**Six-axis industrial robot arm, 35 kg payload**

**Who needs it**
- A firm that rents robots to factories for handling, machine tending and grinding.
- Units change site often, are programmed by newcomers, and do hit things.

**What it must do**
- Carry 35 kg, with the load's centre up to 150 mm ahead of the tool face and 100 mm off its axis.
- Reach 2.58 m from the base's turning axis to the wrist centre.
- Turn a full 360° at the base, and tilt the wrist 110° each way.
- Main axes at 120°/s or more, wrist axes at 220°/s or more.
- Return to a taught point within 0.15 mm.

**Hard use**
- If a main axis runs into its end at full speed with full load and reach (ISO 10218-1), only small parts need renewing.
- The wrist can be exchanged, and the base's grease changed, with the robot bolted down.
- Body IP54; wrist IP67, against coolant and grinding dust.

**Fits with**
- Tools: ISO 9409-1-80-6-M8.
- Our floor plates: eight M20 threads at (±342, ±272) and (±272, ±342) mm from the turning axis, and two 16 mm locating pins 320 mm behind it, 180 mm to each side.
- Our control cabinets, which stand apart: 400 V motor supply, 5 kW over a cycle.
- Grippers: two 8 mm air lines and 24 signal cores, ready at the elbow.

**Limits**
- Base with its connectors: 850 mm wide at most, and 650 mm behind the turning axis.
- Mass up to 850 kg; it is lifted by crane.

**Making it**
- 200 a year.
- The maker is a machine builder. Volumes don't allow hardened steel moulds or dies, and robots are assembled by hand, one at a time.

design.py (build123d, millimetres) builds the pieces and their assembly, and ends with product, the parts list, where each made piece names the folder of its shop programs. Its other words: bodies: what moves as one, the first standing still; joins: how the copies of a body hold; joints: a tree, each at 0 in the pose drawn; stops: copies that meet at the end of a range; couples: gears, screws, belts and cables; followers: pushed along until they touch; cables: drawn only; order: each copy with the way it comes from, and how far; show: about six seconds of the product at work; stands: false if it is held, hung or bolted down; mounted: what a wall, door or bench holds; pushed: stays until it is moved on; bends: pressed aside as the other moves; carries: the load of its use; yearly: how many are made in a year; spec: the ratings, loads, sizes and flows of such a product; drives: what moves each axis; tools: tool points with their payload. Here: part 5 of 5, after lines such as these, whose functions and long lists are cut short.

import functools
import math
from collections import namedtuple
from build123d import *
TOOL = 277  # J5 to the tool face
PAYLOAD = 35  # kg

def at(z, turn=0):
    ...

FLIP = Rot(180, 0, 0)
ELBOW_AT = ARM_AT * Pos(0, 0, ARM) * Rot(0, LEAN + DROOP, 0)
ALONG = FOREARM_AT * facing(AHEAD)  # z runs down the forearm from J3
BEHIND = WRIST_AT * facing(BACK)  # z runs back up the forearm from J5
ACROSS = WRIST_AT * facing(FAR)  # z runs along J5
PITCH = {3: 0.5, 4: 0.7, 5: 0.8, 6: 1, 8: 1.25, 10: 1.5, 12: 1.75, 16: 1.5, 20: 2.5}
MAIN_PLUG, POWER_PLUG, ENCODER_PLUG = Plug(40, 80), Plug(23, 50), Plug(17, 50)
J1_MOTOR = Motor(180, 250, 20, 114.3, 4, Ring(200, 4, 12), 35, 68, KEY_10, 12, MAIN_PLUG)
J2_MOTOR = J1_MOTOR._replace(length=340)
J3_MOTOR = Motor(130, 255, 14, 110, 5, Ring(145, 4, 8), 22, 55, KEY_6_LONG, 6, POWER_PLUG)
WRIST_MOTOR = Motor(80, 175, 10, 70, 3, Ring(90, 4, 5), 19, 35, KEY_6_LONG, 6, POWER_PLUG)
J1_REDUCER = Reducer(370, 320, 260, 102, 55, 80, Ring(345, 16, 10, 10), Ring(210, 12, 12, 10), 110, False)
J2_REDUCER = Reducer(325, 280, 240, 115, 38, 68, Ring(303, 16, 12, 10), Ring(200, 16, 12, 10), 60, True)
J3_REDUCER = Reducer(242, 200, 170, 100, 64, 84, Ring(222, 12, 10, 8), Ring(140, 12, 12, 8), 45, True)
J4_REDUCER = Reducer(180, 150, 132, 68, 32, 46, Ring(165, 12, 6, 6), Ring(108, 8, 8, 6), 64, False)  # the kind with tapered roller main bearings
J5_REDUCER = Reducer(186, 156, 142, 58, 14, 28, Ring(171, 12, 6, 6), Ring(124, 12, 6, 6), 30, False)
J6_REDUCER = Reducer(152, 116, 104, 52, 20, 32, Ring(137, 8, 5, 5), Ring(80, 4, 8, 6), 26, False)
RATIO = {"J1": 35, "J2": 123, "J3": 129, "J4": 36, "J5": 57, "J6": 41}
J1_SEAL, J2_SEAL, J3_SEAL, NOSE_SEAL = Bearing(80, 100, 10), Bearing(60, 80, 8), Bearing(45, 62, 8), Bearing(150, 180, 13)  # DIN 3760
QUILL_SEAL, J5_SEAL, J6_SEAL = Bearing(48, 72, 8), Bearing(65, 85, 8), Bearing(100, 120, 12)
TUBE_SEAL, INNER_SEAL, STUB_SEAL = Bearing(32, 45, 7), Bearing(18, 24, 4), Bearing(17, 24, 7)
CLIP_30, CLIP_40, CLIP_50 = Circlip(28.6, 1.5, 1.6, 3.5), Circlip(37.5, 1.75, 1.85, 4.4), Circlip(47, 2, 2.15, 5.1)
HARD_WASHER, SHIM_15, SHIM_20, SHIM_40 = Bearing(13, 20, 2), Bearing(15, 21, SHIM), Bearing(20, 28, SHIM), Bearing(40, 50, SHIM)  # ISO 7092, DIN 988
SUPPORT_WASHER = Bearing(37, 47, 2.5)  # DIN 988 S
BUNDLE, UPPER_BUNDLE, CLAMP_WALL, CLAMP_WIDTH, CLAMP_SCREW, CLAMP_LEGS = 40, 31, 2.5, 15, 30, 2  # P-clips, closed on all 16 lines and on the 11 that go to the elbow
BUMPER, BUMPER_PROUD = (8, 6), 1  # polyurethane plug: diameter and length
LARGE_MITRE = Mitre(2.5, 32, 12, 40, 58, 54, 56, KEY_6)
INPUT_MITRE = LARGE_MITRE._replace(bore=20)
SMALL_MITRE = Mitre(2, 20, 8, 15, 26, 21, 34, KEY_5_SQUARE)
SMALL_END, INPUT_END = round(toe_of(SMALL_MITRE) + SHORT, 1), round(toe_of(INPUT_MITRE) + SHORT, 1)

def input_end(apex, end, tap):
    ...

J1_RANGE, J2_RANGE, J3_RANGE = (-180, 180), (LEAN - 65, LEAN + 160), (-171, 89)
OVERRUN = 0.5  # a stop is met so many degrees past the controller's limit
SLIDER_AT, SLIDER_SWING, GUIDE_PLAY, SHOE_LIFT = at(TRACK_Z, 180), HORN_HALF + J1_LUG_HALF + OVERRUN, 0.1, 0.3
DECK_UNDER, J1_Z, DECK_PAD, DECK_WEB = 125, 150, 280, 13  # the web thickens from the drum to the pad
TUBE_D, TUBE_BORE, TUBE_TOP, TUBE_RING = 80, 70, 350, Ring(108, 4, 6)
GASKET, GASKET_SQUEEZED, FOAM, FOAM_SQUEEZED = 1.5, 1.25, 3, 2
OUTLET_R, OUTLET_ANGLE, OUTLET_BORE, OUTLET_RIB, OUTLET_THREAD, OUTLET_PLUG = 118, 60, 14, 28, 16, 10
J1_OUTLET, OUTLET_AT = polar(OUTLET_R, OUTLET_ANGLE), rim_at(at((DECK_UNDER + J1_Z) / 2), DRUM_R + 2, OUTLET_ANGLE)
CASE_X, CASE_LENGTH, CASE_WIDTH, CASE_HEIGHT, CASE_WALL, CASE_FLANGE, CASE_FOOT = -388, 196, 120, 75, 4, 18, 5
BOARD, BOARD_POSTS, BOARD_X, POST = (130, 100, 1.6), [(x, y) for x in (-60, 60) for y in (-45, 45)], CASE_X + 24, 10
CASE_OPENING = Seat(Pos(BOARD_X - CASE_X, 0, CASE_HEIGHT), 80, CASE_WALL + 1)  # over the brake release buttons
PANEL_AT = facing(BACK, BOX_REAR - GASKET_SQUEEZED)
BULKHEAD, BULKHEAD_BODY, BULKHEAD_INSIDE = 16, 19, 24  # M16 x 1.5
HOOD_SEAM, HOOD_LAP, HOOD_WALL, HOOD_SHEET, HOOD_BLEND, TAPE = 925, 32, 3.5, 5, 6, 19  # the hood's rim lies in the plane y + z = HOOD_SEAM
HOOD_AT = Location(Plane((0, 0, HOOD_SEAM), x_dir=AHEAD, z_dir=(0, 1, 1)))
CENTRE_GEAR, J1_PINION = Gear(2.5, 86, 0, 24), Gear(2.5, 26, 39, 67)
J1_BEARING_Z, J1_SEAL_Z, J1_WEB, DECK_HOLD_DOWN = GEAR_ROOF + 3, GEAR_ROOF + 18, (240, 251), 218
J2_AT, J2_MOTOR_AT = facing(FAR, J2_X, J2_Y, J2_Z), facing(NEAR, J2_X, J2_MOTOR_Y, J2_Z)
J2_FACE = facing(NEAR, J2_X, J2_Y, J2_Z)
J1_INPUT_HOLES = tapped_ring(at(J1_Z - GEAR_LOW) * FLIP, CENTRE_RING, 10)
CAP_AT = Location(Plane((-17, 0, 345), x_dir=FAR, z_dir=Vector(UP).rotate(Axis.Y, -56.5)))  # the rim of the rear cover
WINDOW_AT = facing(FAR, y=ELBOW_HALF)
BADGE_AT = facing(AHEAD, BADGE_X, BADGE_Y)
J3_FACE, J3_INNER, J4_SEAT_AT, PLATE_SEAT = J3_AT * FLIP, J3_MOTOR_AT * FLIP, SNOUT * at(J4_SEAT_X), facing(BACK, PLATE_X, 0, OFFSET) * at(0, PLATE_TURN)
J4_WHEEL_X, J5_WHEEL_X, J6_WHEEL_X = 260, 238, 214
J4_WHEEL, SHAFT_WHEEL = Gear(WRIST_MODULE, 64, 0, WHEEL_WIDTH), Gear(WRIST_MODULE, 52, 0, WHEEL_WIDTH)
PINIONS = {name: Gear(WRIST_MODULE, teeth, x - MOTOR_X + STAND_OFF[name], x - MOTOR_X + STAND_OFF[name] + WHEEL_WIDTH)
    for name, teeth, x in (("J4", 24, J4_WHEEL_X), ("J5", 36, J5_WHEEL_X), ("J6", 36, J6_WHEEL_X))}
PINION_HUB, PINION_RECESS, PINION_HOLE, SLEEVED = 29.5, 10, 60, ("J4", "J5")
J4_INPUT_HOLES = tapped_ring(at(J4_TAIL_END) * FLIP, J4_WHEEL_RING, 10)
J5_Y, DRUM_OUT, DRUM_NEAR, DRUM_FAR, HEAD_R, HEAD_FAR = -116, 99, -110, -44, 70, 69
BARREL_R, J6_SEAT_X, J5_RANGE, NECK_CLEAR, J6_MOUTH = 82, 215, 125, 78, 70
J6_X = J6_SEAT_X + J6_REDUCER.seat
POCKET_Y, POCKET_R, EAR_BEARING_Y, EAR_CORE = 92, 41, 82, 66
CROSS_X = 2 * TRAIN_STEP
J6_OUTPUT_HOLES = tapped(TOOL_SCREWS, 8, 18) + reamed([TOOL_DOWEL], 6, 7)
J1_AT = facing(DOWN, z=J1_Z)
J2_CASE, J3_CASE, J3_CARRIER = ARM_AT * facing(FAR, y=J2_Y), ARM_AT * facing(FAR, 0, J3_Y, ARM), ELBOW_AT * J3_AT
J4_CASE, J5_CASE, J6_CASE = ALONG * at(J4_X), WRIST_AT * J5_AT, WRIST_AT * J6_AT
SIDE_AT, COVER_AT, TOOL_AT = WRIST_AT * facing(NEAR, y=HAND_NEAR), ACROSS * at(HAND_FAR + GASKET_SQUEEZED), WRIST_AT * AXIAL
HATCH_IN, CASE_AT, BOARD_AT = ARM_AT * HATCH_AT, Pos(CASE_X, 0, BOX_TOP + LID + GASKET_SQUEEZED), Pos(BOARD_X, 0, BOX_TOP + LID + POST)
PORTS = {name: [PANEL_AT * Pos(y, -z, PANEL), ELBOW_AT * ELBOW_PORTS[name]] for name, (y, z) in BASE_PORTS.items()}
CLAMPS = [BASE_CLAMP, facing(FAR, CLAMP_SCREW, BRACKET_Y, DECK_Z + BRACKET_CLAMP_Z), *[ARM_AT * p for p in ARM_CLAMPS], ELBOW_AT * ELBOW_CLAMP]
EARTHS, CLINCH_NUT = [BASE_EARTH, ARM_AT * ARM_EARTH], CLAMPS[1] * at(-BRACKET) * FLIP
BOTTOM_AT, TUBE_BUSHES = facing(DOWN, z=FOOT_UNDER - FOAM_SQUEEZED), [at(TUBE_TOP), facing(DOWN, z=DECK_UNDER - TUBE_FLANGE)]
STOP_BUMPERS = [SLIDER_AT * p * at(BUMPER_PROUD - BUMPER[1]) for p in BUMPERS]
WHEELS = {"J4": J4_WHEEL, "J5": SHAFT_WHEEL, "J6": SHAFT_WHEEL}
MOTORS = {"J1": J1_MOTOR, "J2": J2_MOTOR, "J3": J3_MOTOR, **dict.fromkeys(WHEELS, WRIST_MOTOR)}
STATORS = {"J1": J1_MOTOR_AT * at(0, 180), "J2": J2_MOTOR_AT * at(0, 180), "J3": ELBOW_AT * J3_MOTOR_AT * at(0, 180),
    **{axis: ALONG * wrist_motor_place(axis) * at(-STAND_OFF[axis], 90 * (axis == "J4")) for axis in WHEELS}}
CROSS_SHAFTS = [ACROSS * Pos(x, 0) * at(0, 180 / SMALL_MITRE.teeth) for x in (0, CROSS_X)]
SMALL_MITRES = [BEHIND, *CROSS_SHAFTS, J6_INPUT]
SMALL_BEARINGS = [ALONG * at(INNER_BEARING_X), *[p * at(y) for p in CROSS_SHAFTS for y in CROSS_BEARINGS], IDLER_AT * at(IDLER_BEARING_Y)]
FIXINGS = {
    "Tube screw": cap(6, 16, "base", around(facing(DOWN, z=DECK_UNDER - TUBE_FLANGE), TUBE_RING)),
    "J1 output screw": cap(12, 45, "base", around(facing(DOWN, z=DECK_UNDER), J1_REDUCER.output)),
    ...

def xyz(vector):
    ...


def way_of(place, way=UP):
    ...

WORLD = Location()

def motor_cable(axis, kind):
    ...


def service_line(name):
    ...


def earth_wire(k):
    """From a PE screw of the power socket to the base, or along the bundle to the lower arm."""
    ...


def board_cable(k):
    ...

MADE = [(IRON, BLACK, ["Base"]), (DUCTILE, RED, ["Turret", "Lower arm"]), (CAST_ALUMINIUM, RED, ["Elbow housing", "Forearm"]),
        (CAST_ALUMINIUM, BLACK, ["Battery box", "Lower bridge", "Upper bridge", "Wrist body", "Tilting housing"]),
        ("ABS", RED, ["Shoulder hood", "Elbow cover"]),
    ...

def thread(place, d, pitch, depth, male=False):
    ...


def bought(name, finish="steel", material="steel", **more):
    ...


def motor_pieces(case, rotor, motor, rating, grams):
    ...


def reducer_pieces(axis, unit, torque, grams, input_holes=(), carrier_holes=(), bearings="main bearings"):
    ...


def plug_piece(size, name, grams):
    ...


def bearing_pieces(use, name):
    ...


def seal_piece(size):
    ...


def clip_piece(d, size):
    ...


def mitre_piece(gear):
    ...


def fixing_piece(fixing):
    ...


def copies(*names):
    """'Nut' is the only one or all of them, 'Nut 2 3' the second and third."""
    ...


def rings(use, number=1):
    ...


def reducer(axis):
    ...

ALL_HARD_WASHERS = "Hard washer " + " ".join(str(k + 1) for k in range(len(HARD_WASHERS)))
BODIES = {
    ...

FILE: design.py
    "elbow": ["Elbow housing", "Elbow cover", "Cover seal", "Elbow lid", "Rating plate", "Upper bridge", "V-ring 2", "Motor plate", "Plate O-ring", "Nose", "Nose seal",
        "J3 reducer carrier", ALL_HARD_WASHERS, "J4 reducer case", "J3 motor", "J3 seal", "J3 seal holder", "Wrist motor 1 2 3", "J4 sleeve", "J5 sleeve",
        "Pinion bearing outer ring 1 2", "Power plug 1 2 3 4", "Encoder plug 3 4 5 6", "Small bearing outer ring 1", "Small cable clamp 3", "Grease nipple 2 4",
        "User socket 2", "Air port 2 4"],
    "forearm": ["Forearm", "Collar", "Wrist body", "Cartridge", "Cartridge O-ring", "Trunnion", "J4 reducer carrier", "J5 reducer case",
        "Quill bearing outer ring 1 2", "Quill seal", "Ear bearing inner ring", "Small bearing outer ring 2 3"],
    "hand": ["Tilting housing", "Side plate", "Gear cover", "Cover gasket", "Cross bush", "Idler pin", "J6 cap", "J5 reducer carrier", "J6 reducer case",
        "J5 seal", "J6 seal", "Ear bearing outer ring", "Small bearing outer ring 4 5", "Small bearing inner ring 6", "Bearing washer 2"],
    "flange": ["Tool flange", "J6 reducer carrier"],
    "J1 input": ["J1 reducer input", "Centre gear", "Centre bearing inner ring"],
    "J1 rotor": ["J1 rotor", "J1 pinion", "Pinion washer"],
    "J2 rotor": ["J2 rotor", "J2 reducer input"],
    "J3 rotor": ["J3 rotor", "J3 reducer input"],
    "J4 input": ["J4 reducer input", "J4 wheel", "Tube bearing outer ring", "Support washer", "Tube seal"],
    **{f"{axis} rotor": [f"Wrist rotor {k}", f"{axis} pinion", f"End washer {k}", *[f"Pinion bearing inner ring {k}"] * (axis in SLEEVED)] for k, axis in enumerate(WHEELS, 1)},
    "J5 input": ["J5 reducer input", "J5 mitre gear", "J5 shim", "End washer 4"],
    "tube shaft": ["Tube shaft", "Quill", "Quill mitre gear", "Quill shim", "J5 wheel", "Quill circlip", "Mitre circlip", "Wheel circlip", "Quill bearing inner ring 1 2",
        "Tube bearing inner ring", "Stub bearing outer ring", "Socket bearing outer ring", "Steady bearing outer ring", "Inner seal", "Stub seal"],
    "inner shaft": ["Inner shaft", "Steady bearing inner ring", "Stub shaft", "J6 wheel", "Small mitre gear 1", "Small shim 1", "Gear washer 1", "Bearing washer 1",
        "Stub bearing inner ring", "Socket bearing inner ring", "Small bearing inner ring 1"],
    "first cross shaft": ["Cross shaft 1", "Train gear 1", "Small mitre gear 2", "Small shim 2", "Gear washer 2 5", "Small bearing inner ring 2 3"],
    "idler": ["Idler gear", "Small bearing outer ring 6"],
    "second cross shaft": ["Cross shaft 2", "Train gear 2", "Small mitre gear 3", "Small shim 3", "Gear washer 3 6", "Small bearing inner ring 4 5"],
    "J6 input": ["J6 reducer input", "Small mitre gear 4", "Small shim 4", "Gear washer 4"],
}


def fixings_on(body):
    return [f"{name}-{k + 1}" for name, fixing in FIXINGS.items()
        for k in range(len(fixing.places)) if body == (fixing.body if isinstance(fixing.body, str) else fixing.body[k])]


def hinge(name, on, moves, place, **more):
    return {"name": name, "type": "hinge", "on": on, "moves": moves, "at": xyz(place.position), "axis": xyz(way_of(place)), **more}


def couple(follows, drive, ratio, *between, **more):
    return {"follows": follows, "drive": drive, "ratio": ratio, "between": copies(*between), **more}


def drive(axis, case, rotor, rated, peak, speed, **more):
    return {"joint": axis, "by": copies(case, rotor), "rated": rated, "peak": peak, "speed": speed, "brake": True, **more}


def put(place, travel, *names):
    """They come down the z axis of the place."""
    return {"put": [copy for name in names for copy in ([name] if name[0] == "@" else copies(name))], "from": xyz(way_of(place)), "travel": travel}


def first(*names):
    return {"put": copies(*names)}


def fix(name):
    """Screws, dowels or keys that go in the same way."""
    piece, k = copies(name)[0].rsplit("-", 1)
    fixing = FIXINGS[piece]
    return put(fixing.places[int(k) - 1], (fixing.size.height if fixing.standard == "DIN6885" else fixing.length) + 3, name)


def then(step, *moves):
    """Its way out goes on by these moves."""
    return {"put": step["put"], "path": [[v * step["travel"] for v in step["from"]], *map(xyz, moves)]}


def pocket_by_pocket(name):
    return [then(fix(f"{name} {2 * k + 1} {2 * k + 2}"), way_of(ALONG, polar(200, 45 + 90 * k))) for k in range(4)]


def one_by_one(name):
    return [fix(f"{name} {k + 1}") for k in range(len(FIXINGS[name].places))]


def group(name, *steps):
    return {"group": name, "steps": list(steps)}


def geared_motor(axis, place, case, rotor, washer_copy):
    pinion = [put(place, 120, f"{axis} pinion")]
    if axis in SLEEVED:
        pinion = [put(place, 40, f"{axis} sleeve"), group(f"{axis} pinion", first(f"{axis} pinion"), put(place * FLIP, 90, *rings("Pinion", SLEEVED.index(axis) + 1))),
            put(place, 120, f"@{axis} pinion")]
    return group(f"{axis} motor", first(case, rotor), fix(f"{axis} motor key"), *pinion, put(place, 20, washer_copy), fix(f"{axis} pinion screw"))


def small_mitre_steps(k):
    end = SMALL_MITRES[k - 1] * FLIP
    return [put(end, 25, f"Small shim {k}"), put(end, 25, f"Gear key {k}"), put(end, 25, f"Small mitre gear {k}"), put(end, 10, f"Gear washer {k}"), fix(f"Gear screw {k}")]


def cross_shaft_group(name, housing, k):
    return group(name, first(housing), put(ACROSS * FLIP, 20, *rings("Small", 2 * k)), put(ACROSS, 90, f"Cross shaft {k}"),
        put(ACROSS, 30, *rings("Small", 2 * k + 1)), *small_mitre_steps(k + 1))


def dog_group(axis, place, pins, screws):
    return group(f"{axis} stop dog", first(f"{axis} stop dog"), put(place * FLIP, 20, f"Stop pin {pins}"), put(place, 40, f"{axis} buffer 1 2"), fix(f"Buffer screw {screws}"))


def bridge_group(name, k):
    return group(name, first(name), put(J2_AT, 15, f"V-ring {k}"), put(J2_AT, 15, f"{name} dowel"))


def plug_steps(k, axis):
    power = f"Main power plug {k}" if MOTORS[axis].plug == MAIN_PLUG else f"Power plug {k - 2}"
    return then(put(STATORS[axis] * FLIP, 15, power, f"Encoder plug {k}"), {"J1": OUT_OF_TURRET, "J2": OUT_OF_TURRET, "J3": (0, 300, 0)}.get(axis, OUT_OF_ELBOW))


OUT_OF_TURRET, OUT_OF_ELBOW = (180, 480, 480), way_of(ELBOW_AT, (-450, 0, 200))
ORDER = [
    group("cable tube", first("Cable tube"), *[put(p, 25, f"Tube bush {k}") for k, p in enumerate(TUBE_BUSHES, 1)]),
    first("Base"), put(FLIP, 360, "@cable tube"), fix("Tube screw"), fix("J1 output dowel"), fix("Hole plug 1 2"), put(OUTLET_AT, 15, "Outlet plug"),
    group("slider", first("J1 stop slider"), *[put(p, 10, f"Stop bumper {k}") for k, p in enumerate(STOP_BUMPERS, 1)]),
    put(WORLD, 50, "@slider"), put(WORLD, 50, "J1 buffer 1 2"), fix("J1 buffer screw"), put(WORLD, 50, "Slider keeper"), fix("Keeper screw"),
    group("J1 reducer", first(*reducer("J1")), put(WORLD, 20, "Centre gear"), fix("Centre gear screw"), put(WORLD, 20, *rings("Centre"))),
    group("turret", first("Turret"), then(put(WORLD, 450, "Hole plug 3 4 5 6 7 8 9 10"), OUT_OF_TURRET), fix("Hole plug 11 12 13 14"), put(J1_AT, 130, "J1 seal"),
        fix("J1 case dowel"), put(J1_AT, 130, "@J1 reducer"), fix("J1 case screw"), then(put(WORLD, 350, "Grease nipple 1", "Grease plug 1"), OUT_OF_TURRET),
        put(J2_FACE, 25, "J2 seal holder"), fix("J2 output dowel"), put(J2_AT, 700, "Grease nipple 3", "Grease plug 9")),
    put(WORLD, 220, "@turret"), fix("J1 output screw"),
    group("bracket", first("Clamp bracket"), put(CLINCH_NUT, 5, "Clinch nut")),
    then(put(WORLD, 200, "@bracket"), OUT_OF_TURRET), then(put(WORLD, 330, "Bracket screw"), OUT_OF_TURRET),
    dog_group("J2", J2_CASE, "1 2 3 4", "1 2"), dog_group("J3", J3_CASE, "5 6 7 8", "3 4"),
    group("arm", first("Lower arm"), put(J2_FACE, 20, "Bridge ring 1 2"), fix("Ring screw"), fix("J2 case dowel"), fix("J3 case dowel"),
        put(J2_CASE, 130, *reducer("J2")), fix("J2 case screw"), put(J2_CASE, 60, "@J2 stop dog"), fix("J2 stop screw"),
        put(J3_CASE, 40, *reducer("J3")), fix("J3 case screw"), put(J3_CASE, 70, "@J3 stop dog"), fix("J3 stop screw")),
    put(J2_FACE, 80, "@arm"), put(J2_AT, 700, "J2 output screw"), bridge_group("Lower bridge", 1), put(J2_FACE, 300, "@Lower bridge"),
    then(put(J2_AT, 80, "Lower bridge screw"), (60, 60, 100), OUT_OF_TURRET),
    group("J4 reducer", first(*reducer("J4")), put(BEHIND, 15, "Tube seal"), group("J4 wheel", first("J4 wheel"), put(ALONG, 20, *rings("Tube")), put(ALONG, 10, "Support washer")),
        put(BEHIND, 20, "@J4 wheel"), fix("J4 wheel screw"), fix("Collar dowel")),
    group("nose", first("Nose"), put(ALONG, 20, "Nose seal")),
    group("elbow", first("Elbow housing"), put(ELBOW_AT * J3_FACE, 75, "J3 seal holder"), fix("Elbow hole plug"), put(J3_CARRIER, 460, "Grease nipple 4", "Grease plug 10"),
        fix("J3 output dowel"), fix("J4 case dowel"), fix("Motor plate dowel"), put(ALONG, 60, "@J4 reducer"), fix("J4 case screw"), put(ALONG, 60, "@nose"), fix("Nose screw"),
        put(ALONG, 30, "Collar"), fix("Collar screw"), fix("Forearm dowel"), put(PORTS["user"][1], 30, "User socket 2", "Air port 2 4"),
        put(ELBOW_AT * BADGE_AT, 10, "Rating plate"), fix("Rating plate screw")),
    put(J3_CARRIER, 110, "@elbow"), put(J3_CARRIER, 460, ALL_HARD_WASHERS), fix("J3 output screw"), bridge_group("Upper bridge", 2), put(J2_FACE, 340, "@Upper bridge"),
    then(put(J2_AT, 110, "Upper bridge screw"), way_of(ELBOW_AT, (-450, 0, 0))),
    # The harness is pulled in here, before its plugs go on; then its clamps are shut, and the hatch and the bottom cover fitted; it has no step of its own
    put(WORLD, 150, "Cable clamp 1", "Earth lug 1"), fix("Clamp screw 1"), fix("Earth screw 1"), then(put(CLAMPS[1], 10, "Cable clamp 2"), OUT_OF_TURRET), fix("Clamp screw 2"),
    put(HATCH_IN, 170, "Small cable clamp 1 2", "Earth lug 2"), fix("Clamp screw 3 4"), fix("Earth screw 2"),
    put(HATCH_IN, 40, "Arm hatch"), fix("Hatch screw"), put(BOTTOM_AT, 20, "Bottom gasket"), put(BOTTOM_AT, 20, "Bottom cover"), fix("Bottom screw"),
    geared_motor("J1", J1_AT, "J1 motor", "J1 rotor", "Pinion washer"), put(WORLD, 800, "@J1 motor"), put(WORLD, 800, "J1 motor screw"),
    group("J2 motor", first("J2 motor", "J2 rotor"), fix("J2 motor key")), put(J2_AT, 700, "J2 seal"), put(J2_AT, 700, "@J2 motor"), put(J2_AT, 700, "J2 motor screw"),
    group("J3 motor", first("J3 motor", "J3 rotor"), fix("J3 motor key")), put(J3_CARRIER, 520, "J3 seal"), put(J3_CARRIER, 520, "@J3 motor"), fix("J3 motor screw"),
    put(ALONG, 20, "Forearm"), *pocket_by_pocket("Forearm screw"), fix("Wrist dowel"),
    group("inner shaft", first("Inner shaft"), put(ALONG, 260, *rings("Steady")), fix("Inner plug key")),
    group("long shafts", first("Tube shaft"), fix("Tube plug key"), put(BEHIND, 10, "Inner seal"), put(ALONG, 960, "@inner shaft")),
    put(ALONG, 850, "@long shafts"),
    then(fix("J5 wheel key"), way_of(BEHIND) * 520), put(BEHIND, 70, "J5 wheel"), put(BEHIND, 50, "Wheel circlip"),
    then(fix("J6 wheel key"), way_of(BEHIND) * 520), put(BEHIND, 40, "J6 wheel"), put(BEHIND, 20, *rings("Small", 1)), put(BEHIND, 10, "Bearing washer 1"),
    fix("Bearing screw 1"),
    group("motor plate", first("Motor plate"), put(ALONG, 15, "Plate O-ring"), put(BEHIND, 10, "Grease nipple 2", "Grease plug 2")),
    put(BEHIND, 480, "@motor plate"), fix("Motor plate screw"),
    then(put(CLAMPS[4], 30, "Small cable clamp 3"), OUT_OF_ELBOW), then(put(CLAMPS[4], 30, "Clamp screw 5"), OUT_OF_ELBOW),
    *[step for k, axis in enumerate(WHEELS, 1) for step in (geared_motor(axis, ALONG, f"Wrist motor {k}", f"Wrist rotor {k}", f"End washer {k}"),
        put(BEHIND, 540, f"@{axis} motor"), put(BEHIND, 520, f"{axis} motor screw"))],
    group("stub", first("Stub shaft"), put(ALONG, 100, *rings("Socket"))),
    group("cartridge", first("Quill"), put(BEHIND, 90, "Stub seal"), put(BEHIND, 170, "@stub"), put(ALONG, 40, *rings("Stub")), put(BEHIND, 120, *rings("Quill", 1)),
        put(BEHIND, 120, "Cartridge"), put(BEHIND, 170, *rings("Quill", 2)), put(BEHIND, 150, "Quill circlip"), put(BEHIND, 140, "Quill seal"),
        put(ALONG, 230, "Cartridge O-ring"), put(ALONG, 50, "Quill shim"), fix("Quill key"), put(ALONG, 50, "Quill mitre gear"), put(ALONG, 25, "Mitre circlip"),
        *small_mitre_steps(1)),
    group("J5 reducer", first(*reducer("J5")), put(ACROSS, 30, "J5 shim"), fix("J5 mitre key"), put(ACROSS, 30, "J5 mitre gear"), put(ACROSS, 10, "End washer 4"),
        fix("J5 mitre screw"), fix("J5 output dowel")),
    group("J6 reducer", first(*reducer("J6")), *small_mitre_steps(4), fix("Flange dowel")),
    cross_shaft_group("trunnion", "Trunnion", 1), cross_shaft_group("cross bush", "Cross bush", 2),
    group("idler", first("Idler gear"), put(ACROSS, 20, *rings("Small", 6))),
    group("J6 cap", first("J6 cap"), put(TOOL_AT, 20, "J6 seal")),
    group("hand", first("Tilting housing"), put(J5_CASE, 20, "J5 seal"), put(ACROSS, 110, "@cross bush"), fix("Bush screw"), put(ACROSS, 40, "Idler pin"),
        fix("J6 case dowel"), put(TOOL_AT, 80, "@J6 reducer"), put(TOOL_AT, 30, "@J6 cap"), fix("J6 cap screw"), put(TOOL_AT, 30, "Tool flange"), fix("Flange screw"),
        fix("Side dowel"), fix("Side diamond pin")),
    group("wrist", first("Wrist body"), put(BEHIND, 260, "@cartridge"), fix("Cartridge screw"), fix("J5 case dowel"), put(J5_CASE, 100, "@J5 reducer"),
        fix("J5 case screw"), put(ACROSS, 70, "@trunnion"), fix("Trunnion screw"),
        put(ACROSS, 240, "@hand"), put(SIDE_AT, 20, "Side plate"), fix("J5 output screw"), fix("Side screw"), put(ACROSS, 40, *rings("Ear")),
        put(ACROSS, 25, "Gear key 5 6"), put(ACROSS, 30, "Train gear 1 2"), put(ACROSS, 30, "@idler"),
        put(ACROSS, 15, "Gear washer 5 6", "Bearing washer 2"), fix("Gear screw 5 6"), fix("Bearing screw 2"), put(ACROSS, 10, "Cover gasket"),
        put(ACROSS, 10, "Gear cover"), fix("Gear cover screw"), fix("Grease plug 3 4 5 6"), fix("Grease plug 7 8")),
    put(ALONG, 160, "@wrist"), *pocket_by_pocket("Wrist screw"),
    *[plug_steps(k, axis) for k, axis in enumerate(MOTORS, 1)],
    group("connector plate", first("Connector plate"), put(PANEL_AT, 30, "Power socket", "Signal socket", "User socket 1", "Air port 1 3"),
        fix("Socket screw")),
    put(PANEL_AT, 10, "Connector gasket"), put(PANEL_AT, 30, "@connector plate"), fix("Panel screw"),
    group("box lid", first("Box lid"), put(WORLD, 15, "Grommet"), put(WORLD, 10, "Board post 1 2 3 4"), put(WORLD, 10, "Service board"), fix("Board screw"),
        put(WORLD, 40, "Box gasket"), put(WORLD, 40, "Battery box"), fix("Battery box screw"), put(WORLD, 15, "Button plug")),
    put(WORLD, 20, "@box lid"), fix("Lid screw"),
    group("hood", first("Shoulder hood"), put(HOOD_AT * FLIP, 25, "Hood seal")), put(HOOD_AT, 60, "@hood"), *one_by_one("Hood screw"),
    group("elbow cover", first("Elbow cover"), put(ELBOW_AT * CAP_AT * FLIP, 25, "Cover seal")), put(ELBOW_AT * CAP_AT, 60, "@elbow cover"), *one_by_one("Elbow cover screw"),
    put(ELBOW_AT * WINDOW_AT, 10, "Elbow lid"), fix("Elbow lid screw"),
]

# One ring of each bearing is pressed or clamped; the other slides in. The tube bearing's inner ring lies between a shoulder and the J5 wheel.
PRESSED = [("J1 seal", "Turret"), ("J2 seal", "J2 seal holder"), ("J3 seal", "J3 seal holder"), ("Nose seal", "Nose"), ("Tube seal", "J4 reducer input"),
           ("Inner seal", "Tube shaft"), ("Stub seal", "Quill"), ("Quill seal", "Cartridge"), ("J5 seal", "Tilting housing"), ("J6 seal", "J6 cap"),
           ("V-ring 1", "Lower bridge"), ("V-ring 2", "Upper bridge"), ("Tube bush 1 2", "Cable tube"), ("Clinch nut", "Clamp bracket"),
           ("Centre bearing inner ring", "Centre gear"), ("Pinion bearing inner ring 1", "J4 pinion"), ("Pinion bearing inner ring 2", "J5 pinion"),
           ("Quill bearing inner ring 1 2", "Quill"), ("Stub bearing inner ring", "Stub shaft"), ("Socket bearing inner ring", "Stub shaft"),
           ("Tube bearing inner ring", "Tube shaft"), ("Steady bearing inner ring", "Inner shaft"), ("Stop pin 1 2 3 4", "J2 stop dog"), ("Stop pin 5 6 7 8", "J3 stop dog"),
           ("Ear bearing inner ring", "Trunnion"), ("Small bearing inner ring 2 3", "Cross shaft 1"), ("Small bearing inner ring 4 5", "Cross shaft 2"),
           ("Small bearing outer ring 6", "Idler gear"), ("Idler pin", "Tilting housing"),
           ("J1 output dowel", "Base"), ("J1 case dowel", "Turret"), ("J2 output dowel", "Turret"), ("J2 case dowel", "Lower arm"),
           ("Lower bridge dowel", "Lower bridge"), ("Upper bridge dowel", "Upper bridge"),
           ("J3 case dowel", "Lower arm"), ("J3 output dowel", "Elbow housing"), ("J4 case dowel", "Elbow housing"),
           ("Motor plate dowel", "Elbow housing"), ("Collar dowel", "J4 reducer carrier"), ("Forearm dowel", "Collar"), ("Wrist dowel", "Forearm"),
           ("J5 case dowel", "Wrist body"), ("J5 output dowel", "J5 reducer carrier"), ("Side dowel", "Tilting housing"), ("J6 case dowel", "Tilting housing"),
           ("Side diamond pin", "Tilting housing"), ("Flange dowel", "J6 reducer carrier")]
BONDED = [("J2 seal holder", "Turret"), ("J3 seal holder", "Elbow housing"), ("Hood seal", "Shoulder hood"), ("Cover seal", "Elbow cover"),
          ("Stop bumper 1 2", "J1 stop slider"), ("Inner plug key", "Inner shaft")]

DRIVES = [  # motor torque x ratio x 0.85 through a reducer alone, and 0.7 to 0.8 with gears before it
    drive("J1", "J1 motor", "J1 rotor", 1760, 4400, 150),
    drive("J2", "J2 motor", "J2 rotor", 4900, 9000, 140),  # the reducer's rating; the motor gives 5020
    drive("J3", "J3 motor", "J3 rotor", 1560, 3700, 150),
    drive("J4", "Wrist motor 1", "Wrist rotor 1", 244, 610, 250),
    drive("J5", "Wrist motor 2", "Wrist rotor 2", 195, 490, 250, **{"with": "J4"}),
    drive("J6", "Wrist motor 3", "Wrist rotor 3", 130, 325, 350, **{"with": "J5"}),  # and with J4
]

product = {
    "name": "Six-axis industrial robot, 35 kg payload",
    "yearly": 200,
    "pieces": {
        **{name: {"folder": name.lower().replace(" ", "_"), "material": material, "finish": finish} for material, finish, names in MADE for name in names},
        **motor_pieces("J1 motor", "J1 rotor", J1_MOTOR, "4 kW 19.1 N m, up to 3000 rpm", 23000),
        **motor_pieces("J2 motor", "J2 rotor", J2_MOTOR, "7.5 kW 48 N m, 3000 rpm at most", 35000),
        **motor_pieces("J3 motor", "J3 rotor", J3_MOTOR, "3 kW 14.3 N m, up to 3300 rpm", 14000),
        **motor_pieces("Wrist motor", "Wrist rotor", WRIST_MOTOR, "1 kW 3.18 N m, up to 4000 rpm", 3800),
        **reducer_pieces("J1", J1_REDUCER, 1960, 56000, J1_INPUT_HOLES),
        **reducer_pieces("J2", J2_REDUCER, 4900, 57000),
        **reducer_pieces("J3", J3_REDUCER, 1570, 22000),
        **reducer_pieces("J4", J4_REDUCER, 265, 11000, J4_INPUT_HOLES, bearings="tapered roller main bearings for 1850 N m of tilt, 3700 N m in a stop"),
        **reducer_pieces("J5", J5_REDUCER, 245, 7000, input_end(-J5_Y, INPUT_END, 6)),
        **reducer_pieces("J6", J6_REDUCER, 167, 3800, input_end(J6_X - CROSS_X, SMALL_END, 5), J6_OUTPUT_HOLES),
        **bearing_pieces("Centre", "thin section bearing 100 x 125 x 13, radial, C3 clearance, 18.3 kN"),
        **bearing_pieces("Tube", "deep groove ball bearing 6806-2RS, 30 x 42 x 7, 4.5 kN"),
        **bearing_pieces("Pinion", "deep groove ball bearing 6806-2RS, 30 x 42 x 7, 4.5 kN"),
        **bearing_pieces("Ear", "thin section bearing 60 x 78 x 10, radial, C3 clearance, 11.4 kN"),
        **bearing_pieces("Quill", "deep groove ball bearing 6910-2RS, 50 x 72 x 12, 14.5 kN"),
        **bearing_pieces("Stub", "deep groove ball bearing 6902-2RS, 15 x 28 x 7, 4.3 kN"),
        **bearing_pieces("Socket", "deep groove ball bearing 6903-2RS, 17 x 30 x 7, 4.6 kN"),
        **bearing_pieces("Steady", "deep groove ball bearing 6703-2RS, 17 x 23 x 4, 1 kN"),
        **bearing_pieces("Small", "deep groove ball bearing 6002-2RS, 15 x 32 x 9, 5.6 kN"),
        **{f"{use} seal": seal_piece(size) for use, size in (("J1", J1_SEAL), ("J2", J2_SEAL), ("J3", J3_SEAL), ("Nose", NOSE_SEAL), ("Tube", TUBE_SEAL),
            ("Inner", INNER_SEAL), ("Stub", STUB_SEAL), ("Quill", QUILL_SEAL), ("J5", J5_SEAL), ("J6", J6_SEAL))},
        "V-ring": bought("V-ring face seal VA-130, nbr", "black rubber", "rubber"),
        **dict.fromkeys(("Hood seal", "Cover seal"), bought(f"self-adhesive closed-cell EPDM foam tape {TAPE} x {FOAM}", "black rubber", "foam")),
        "Stop bumper": bought("polyurethane buffer plug {} x {}, 90 Shore A".format(*BUMPER), "black rubber", "rubber"),
        "Outlet plug": bought(f"headless taper screw plug DIN 906 M{OUTLET_THREAD} x {PITCH[OUTLET_THREAD]}", "blackened steel",
            threads=[thread(WORLD, OUTLET_THREAD, PITCH[OUTLET_THREAD], OUTLET_PLUG, True)]),
        "Support washer": bought("support washer {} x {} x {}, hardened, DIN 988 S".format(*SUPPORT_WASHER)),
        "Tube bush": bought(f"push-in conduit end bush for a {TUBE_BORE} mm bore, with a rounded mouth", "black plastic", "PA6"),
        **{f"{use} shim": bought(f"shim ring {size.bore} x {size.outside} x {size.width}, steel, DIN 988") for use, size in (("Quill", SHIM_40), ("J5", SHIM_20),
            ("Small", SHIM_15))},
        "Hard washer": bought("hardened washer ISO 7092 M12, 20 x 2, 300 HV", "blackened steel"),
        "Plate O-ring": {"bought": "ORING 201x3"},
        "Cartridge O-ring": {"bought": "ORING 81x3"},
        "Wheel circlip": clip_piece(30, CLIP_30),
        "Mitre circlip": clip_piece(40, CLIP_40),
        "Quill circlip": clip_piece(50, CLIP_50),
        # The gear maker finishes the mitre gears' hubs, bores and keyways to this drawing; their flanks are drawn in flat facets
        "Quill mitre gear": mitre_piece(LARGE_MITRE),
        "J5 mitre gear": mitre_piece(INPUT_MITRE),
        "Small mitre gear": mitre_piece(SMALL_MITRE),
        "Pinion washer": bought("thick shaft-end washer for M12, 45 x 6, blackened steel", "blackened steel"),
        "End washer": bought("thick shaft-end washer for M6, 25 x 4, blackened steel", "blackened steel"),
        "Bearing washer": bought("thick washer DIN 7349 M6, 17 x 3, zinc steel", "zinc steel"),
        "Gear washer": bought("thick shaft-end washer for M5, 20 x 2, blackened steel", "blackened steel"),
        "Main power plug": plug_piece(MAIN_PLUG, "servo power plug, keyed, 6 poles, 630 V 70 A", 420),
        "Power plug": plug_piece(POWER_PLUG, "servo power plug, keyed, 8 poles, 630 V 30 A", 130),
        "Encoder plug": plug_piece(ENCODER_PLUG, "encoder plug, keyed, 12 poles", 60),
        "Power socket": bought("modular heavy-duty panel connector size 24B, 500 V with earth: 6 poles 70 A, 3 poles 40 A, 25 poles 16 A", "grey paint", "aluminium", grams=460),
        "Signal socket": bought("heavy-duty panel connector size 10B, 42 poles 10 A", "grey paint", "aluminium", grams=200),
        "User socket": bought("M16 panel socket, 24 poles 1 A", "nickel", "brass", grams=35, threads=[thread(WORLD, BULKHEAD, PITCH[BULKHEAD], 12, True)]),
        "Air port": bought("push-in bulkhead union M16 for 8 mm tube", "nickel", "brass", grams=35,
            threads=[thread(WORLD, BULKHEAD, PITCH[BULKHEAD], 12, True)]),
        "Cable clamp": bought(f"cushioned cable clamp that closes to {BUNDLE} mm, 15 wide, M6 hole", "zinc steel", grams=28),
        "Small cable clamp": bought(f"cushioned cable clamp that closes to {UPPER_BUNDLE} mm, 15 wide, M6 hole", "zinc steel", grams=24),
        "Earth lug": bought("bare ring terminal 6 mm2, M6", "tin", "copper, tinned", grams=2.1),
        "Clinch nut": {"bought": "CLINCH M6"},
        "Grease nipple": bought("straight cone-head lubricating nipple M6 x 1", "zinc steel", threads=[thread(WORLD, 6, 1, 5.5, True)]),
        "Board post": bought("brass board spacer M3, 10 long, with a 6 mm stud", "brass", "brass",
            threads=[thread(WORLD, 3, 0.5, 6, True), thread(at(POST), 3, 0.5, 6)]),
        "Grommet": bought("rubber grommet for a 20 mm hole, 20 x 13, 6 mm panel", "black rubber", "rubber"),
        "Button plug": bought(f"rubber blanking plug for an {CASE_OPENING.d} mm hole, {CASE_WALL} mm panel, with a pull knob", "black rubber", "rubber"),
        **{name: fixing_piece(fixing) for name, fixing in FIXINGS.items()},
    },
    "bodies": {body: copies(*names) + fixings_on(body) for body, names in BODIES.items()},
    # Screws go in with threadlocker, plugs with thread sealant, and bare flange faces with liquid gasket; none of them is a join here
    "joins": [[copy, *copies(seat), kind] for kind, pairs in (("press", PRESSED), ("glue", BONDED)) for name, seat in pairs for copy in copies(name)],
    "joints": [
        hinge("J1", "base", "turret", at(J1_Z + J1_REDUCER.length / 2), range=J1_RANGE),
        hinge("J2", "turret", "arm", J2_AT * at(-J2_REDUCER.length / 2), range=J2_RANGE),
        hinge("J3", "arm", "elbow", J3_CARRIER * at(-J3_REDUCER.length / 2), range=J3_RANGE),
        hinge("J4", "elbow", "forearm", J4_CASE * at(-J4_REDUCER.length / 2), range=[-360, 360]),
        hinge("J5", "forearm", "hand", ACROSS, range=[-J5_RANGE, J5_RANGE]),
        hinge("J6", "hand", "flange", J6_CASE * at(-J6_REDUCER.length / 2), range=[-360, 360]),
        hinge("J1 stop", "base", "J1 stop", SLIDER_AT, range=[-SLIDER_SWING, SLIDER_SWING]),
        hinge("J1 input", "turret", "J1 input", at(J1_BEARING_Z)),
        *[hinge(f"{axis} rotor", "turret" if axis in ("J1", "J2") else "elbow", f"{axis} rotor", STATORS[axis]) for axis in MOTORS],
        hinge("J4 input", "elbow", "J4 input", J4_CASE * at(-J4_REDUCER.length / 2)),
        hinge("J5 input", "forearm", "J5 input", J5_CASE * at(-J5_REDUCER.length / 2)),
        # The tube shaft also runs in the wrist's cartridge, the inner shaft in the quill, and the first cross shaft in the trunnion, each on the axis
        #   of the hinge that is named
        hinge("tube shaft", "elbow", "tube shaft", ALONG * at(J4_WHEEL_X)),
        hinge("J6 input", "hand", "J6 input", J6_CASE * at(-J6_REDUCER.length / 2)),
        hinge("second cross shaft", "hand", "second cross shaft", CROSS_SHAFTS[1] * at(EAR_BEARING_Y)),
        hinge("idler", "hand", "idler", SMALL_BEARINGS[5]),
        hinge("first cross shaft", "hand", "first cross shaft", CROSS_SHAFTS[0] * at(EAR_BEARING_Y)),
        hinge("inner shaft", "elbow", "inner shaft", SMALL_BEARINGS[0]),
    ],
    # The tube shaft turns by J4 as well as by J5, and the J6 train by J4 and J5 as well as by J6; a couple names one drive only
    "couples": [
        couple("J1 input", "J1", -RATIO["J1"], "J1 reducer input", "J1 reducer carrier", unit=True),
        couple("J1 rotor", "J1 input", CENTRE_GEAR.teeth / J1_PINION.teeth, "J1 pinion", "Centre gear"),
        couple("J2 rotor", "J2", RATIO["J2"], "J2 reducer input", "J2 reducer case", unit=True),
        couple("J3 rotor", "J3", -RATIO["J3"], "J3 reducer input", "J3 reducer case", unit=True),
        couple("J4 input", "J4", RATIO["J4"], "J4 reducer input", "J4 reducer carrier", unit=True),
        couple("J4 rotor", "J4 input", -J4_WHEEL.teeth / PINIONS["J4"].teeth, "J4 pinion", "J4 wheel"),
        couple("J5 input", "J5", -RATIO["J5"], "J5 reducer input", "J5 reducer carrier", unit=True),
        couple("tube shaft", "J5 input", 1, "Quill mitre gear", "J5 mitre gear"),
        couple("J5 rotor", "tube shaft", -SHAFT_WHEEL.teeth / PINIONS["J5"].teeth, "J5 pinion", "J5 wheel"),
        couple("J6 input", "J6", RATIO["J6"], "J6 reducer input", "J6 reducer carrier", unit=True),
        couple("second cross shaft", "J6 input", -1, "Small mitre gear 3", "Small mitre gear 4"),
        couple("idler", "second cross shaft", -1, "Idler gear", "Train gear 2"),
        couple("first cross shaft", "idler", -1, "Train gear 1", "Idler gear"),
        couple("inner shaft", "first cross shaft", 1, "Small mitre gear 1", "Small mitre gear 2"),
        couple("J6 rotor", "inner shaft", -SHAFT_WHEEL.teeth / PINIONS["J6"].teeth, "J6 pinion", "J6 wheel"),
    ],
    "followers": [{"joint": "J1 stop", "between": copies("J1 stop slider", "Turret"), "pushed": True}],
    "bends": [[bumper, "Turret-1"] for bumper in copies("Stop bumper 1 2")],
    "stops": [{"joint": joint, "at": end + side * OVERRUN, "between": copies(f"{joint} buffer {k}", casting)}
        for joint, ends, order, casting in (("J2", J2_RANGE, (1, 2), "Turret"), ("J3", J3_RANGE, (2, 1), "Elbow housing")) for end, side, k in zip(ends, (-1, 1), order)]
        + [{"joint": "J1 stop", "at": side * SLIDER_SWING, "between": copies("J1 stop slider", f"J1 buffer {k}")} for k, side in enumerate((-1, 1), 1)],
    "drives": DRIVES,
    "tools": [{"on": "Tool flange-1", "at": xyz((TOOL_AT * at(TOOL)).position), "payload_kg": PAYLOAD}],
    # The cabinet (380 V three-phase, 5 kVA over a cycle) holds six drives, the 24 V supply and the two-channel stop circuit, which cuts the drives and
    #   drops the brakes. Each drive guards its motor against overload, by its current and the winding's thermistor.
    # Motor rails, 400 V from the drives through the power socket: J1 11 A (28 A peak) on 2.5 mm2 and J2 26 A (45 A peak) on 4 mm2, by its 70 A poles and the
    #   70 A plugs; J3 8.5 A (20 A peak) on 1.5 mm2, by its 40 A poles; J4 to J6 3 A (8 A peak) on 0.75 mm2, by its 16 A poles; these four by the 30 A plugs.
    #   At full speed J2's motor turns 2870 rpm and gives 335 V back, J3's 3225 rpm and 330 V.
    # Earth: a core in each power cable bonds its motor, and so the turret and the elbow; green-yellow wires of 6 mm2 go to lugs on bare metal in the base
    #   and the lower arm.
    # Brakes: the cabinet switches a 24 V line for each, through the power socket and a pair in its power cable, 0.4 to 1 A; a 33 V suppressor on the service
    #   board lets each coil drop out fast. For release by hand, a key switch in the cabinet, which also opens the stop circuit, feeds a seventh line; on the
    #   board follow a 5 A fuse, an enabling button, the axis's own button and a blocking diode, so that no one fault holds a brake open.
    # Encoder rail, 5 V 0.9 A through the signal socket; each encoder cable carries it, the serial pair, the thermistor and 3.6 V from the service board's
    #   backup cell.
    # User services: 24 cores of 24 V 1 A and two air lines of 8 mm, from the connector plate to the elbow.
    "cables": [*[motor_cable(axis, kind) for axis in MOTORS for kind in ("power", "encoder")], *[service_line(name) for name in PORTS],
        *[wire(k) for wire in (board_cable, earth_wire) for k in (0, 1)]],
    "order": ORDER,
    "show": [{"move": {"J1": -50, "J2": 55, "J3": -20, "J5": 35}, "seconds": 1.5}, {"move": {"J2": 15, "J3": -25, "J4": 90, "J6": 180}, "seconds": 1.2},
             {"move": {"J1": 135, "J2": 50, "J3": -10, "J4": 0, "J5": 30}, "seconds": 1.8}, {"move": {"J1": 0, "J2": 0, "J3": 0, "J5": 0, "J6": 0},
                 "seconds": 1.5}],
    "carries": [{"on": ["Tool flange-1"], "newtons": round(9.81 * PAYLOAD)}],
    "stands": False,
    "mounted": ["Base-1"],
    "spec": {"grams": 650000, "volts": 400, "watts": 5000, "ip": 54, "mates": [["Tool flange-1", "PCD 80"]],
             "loads": [{"joint": axis["joint"], "newton_metres": axis["peak"]} for axis in DRIVES]},
}
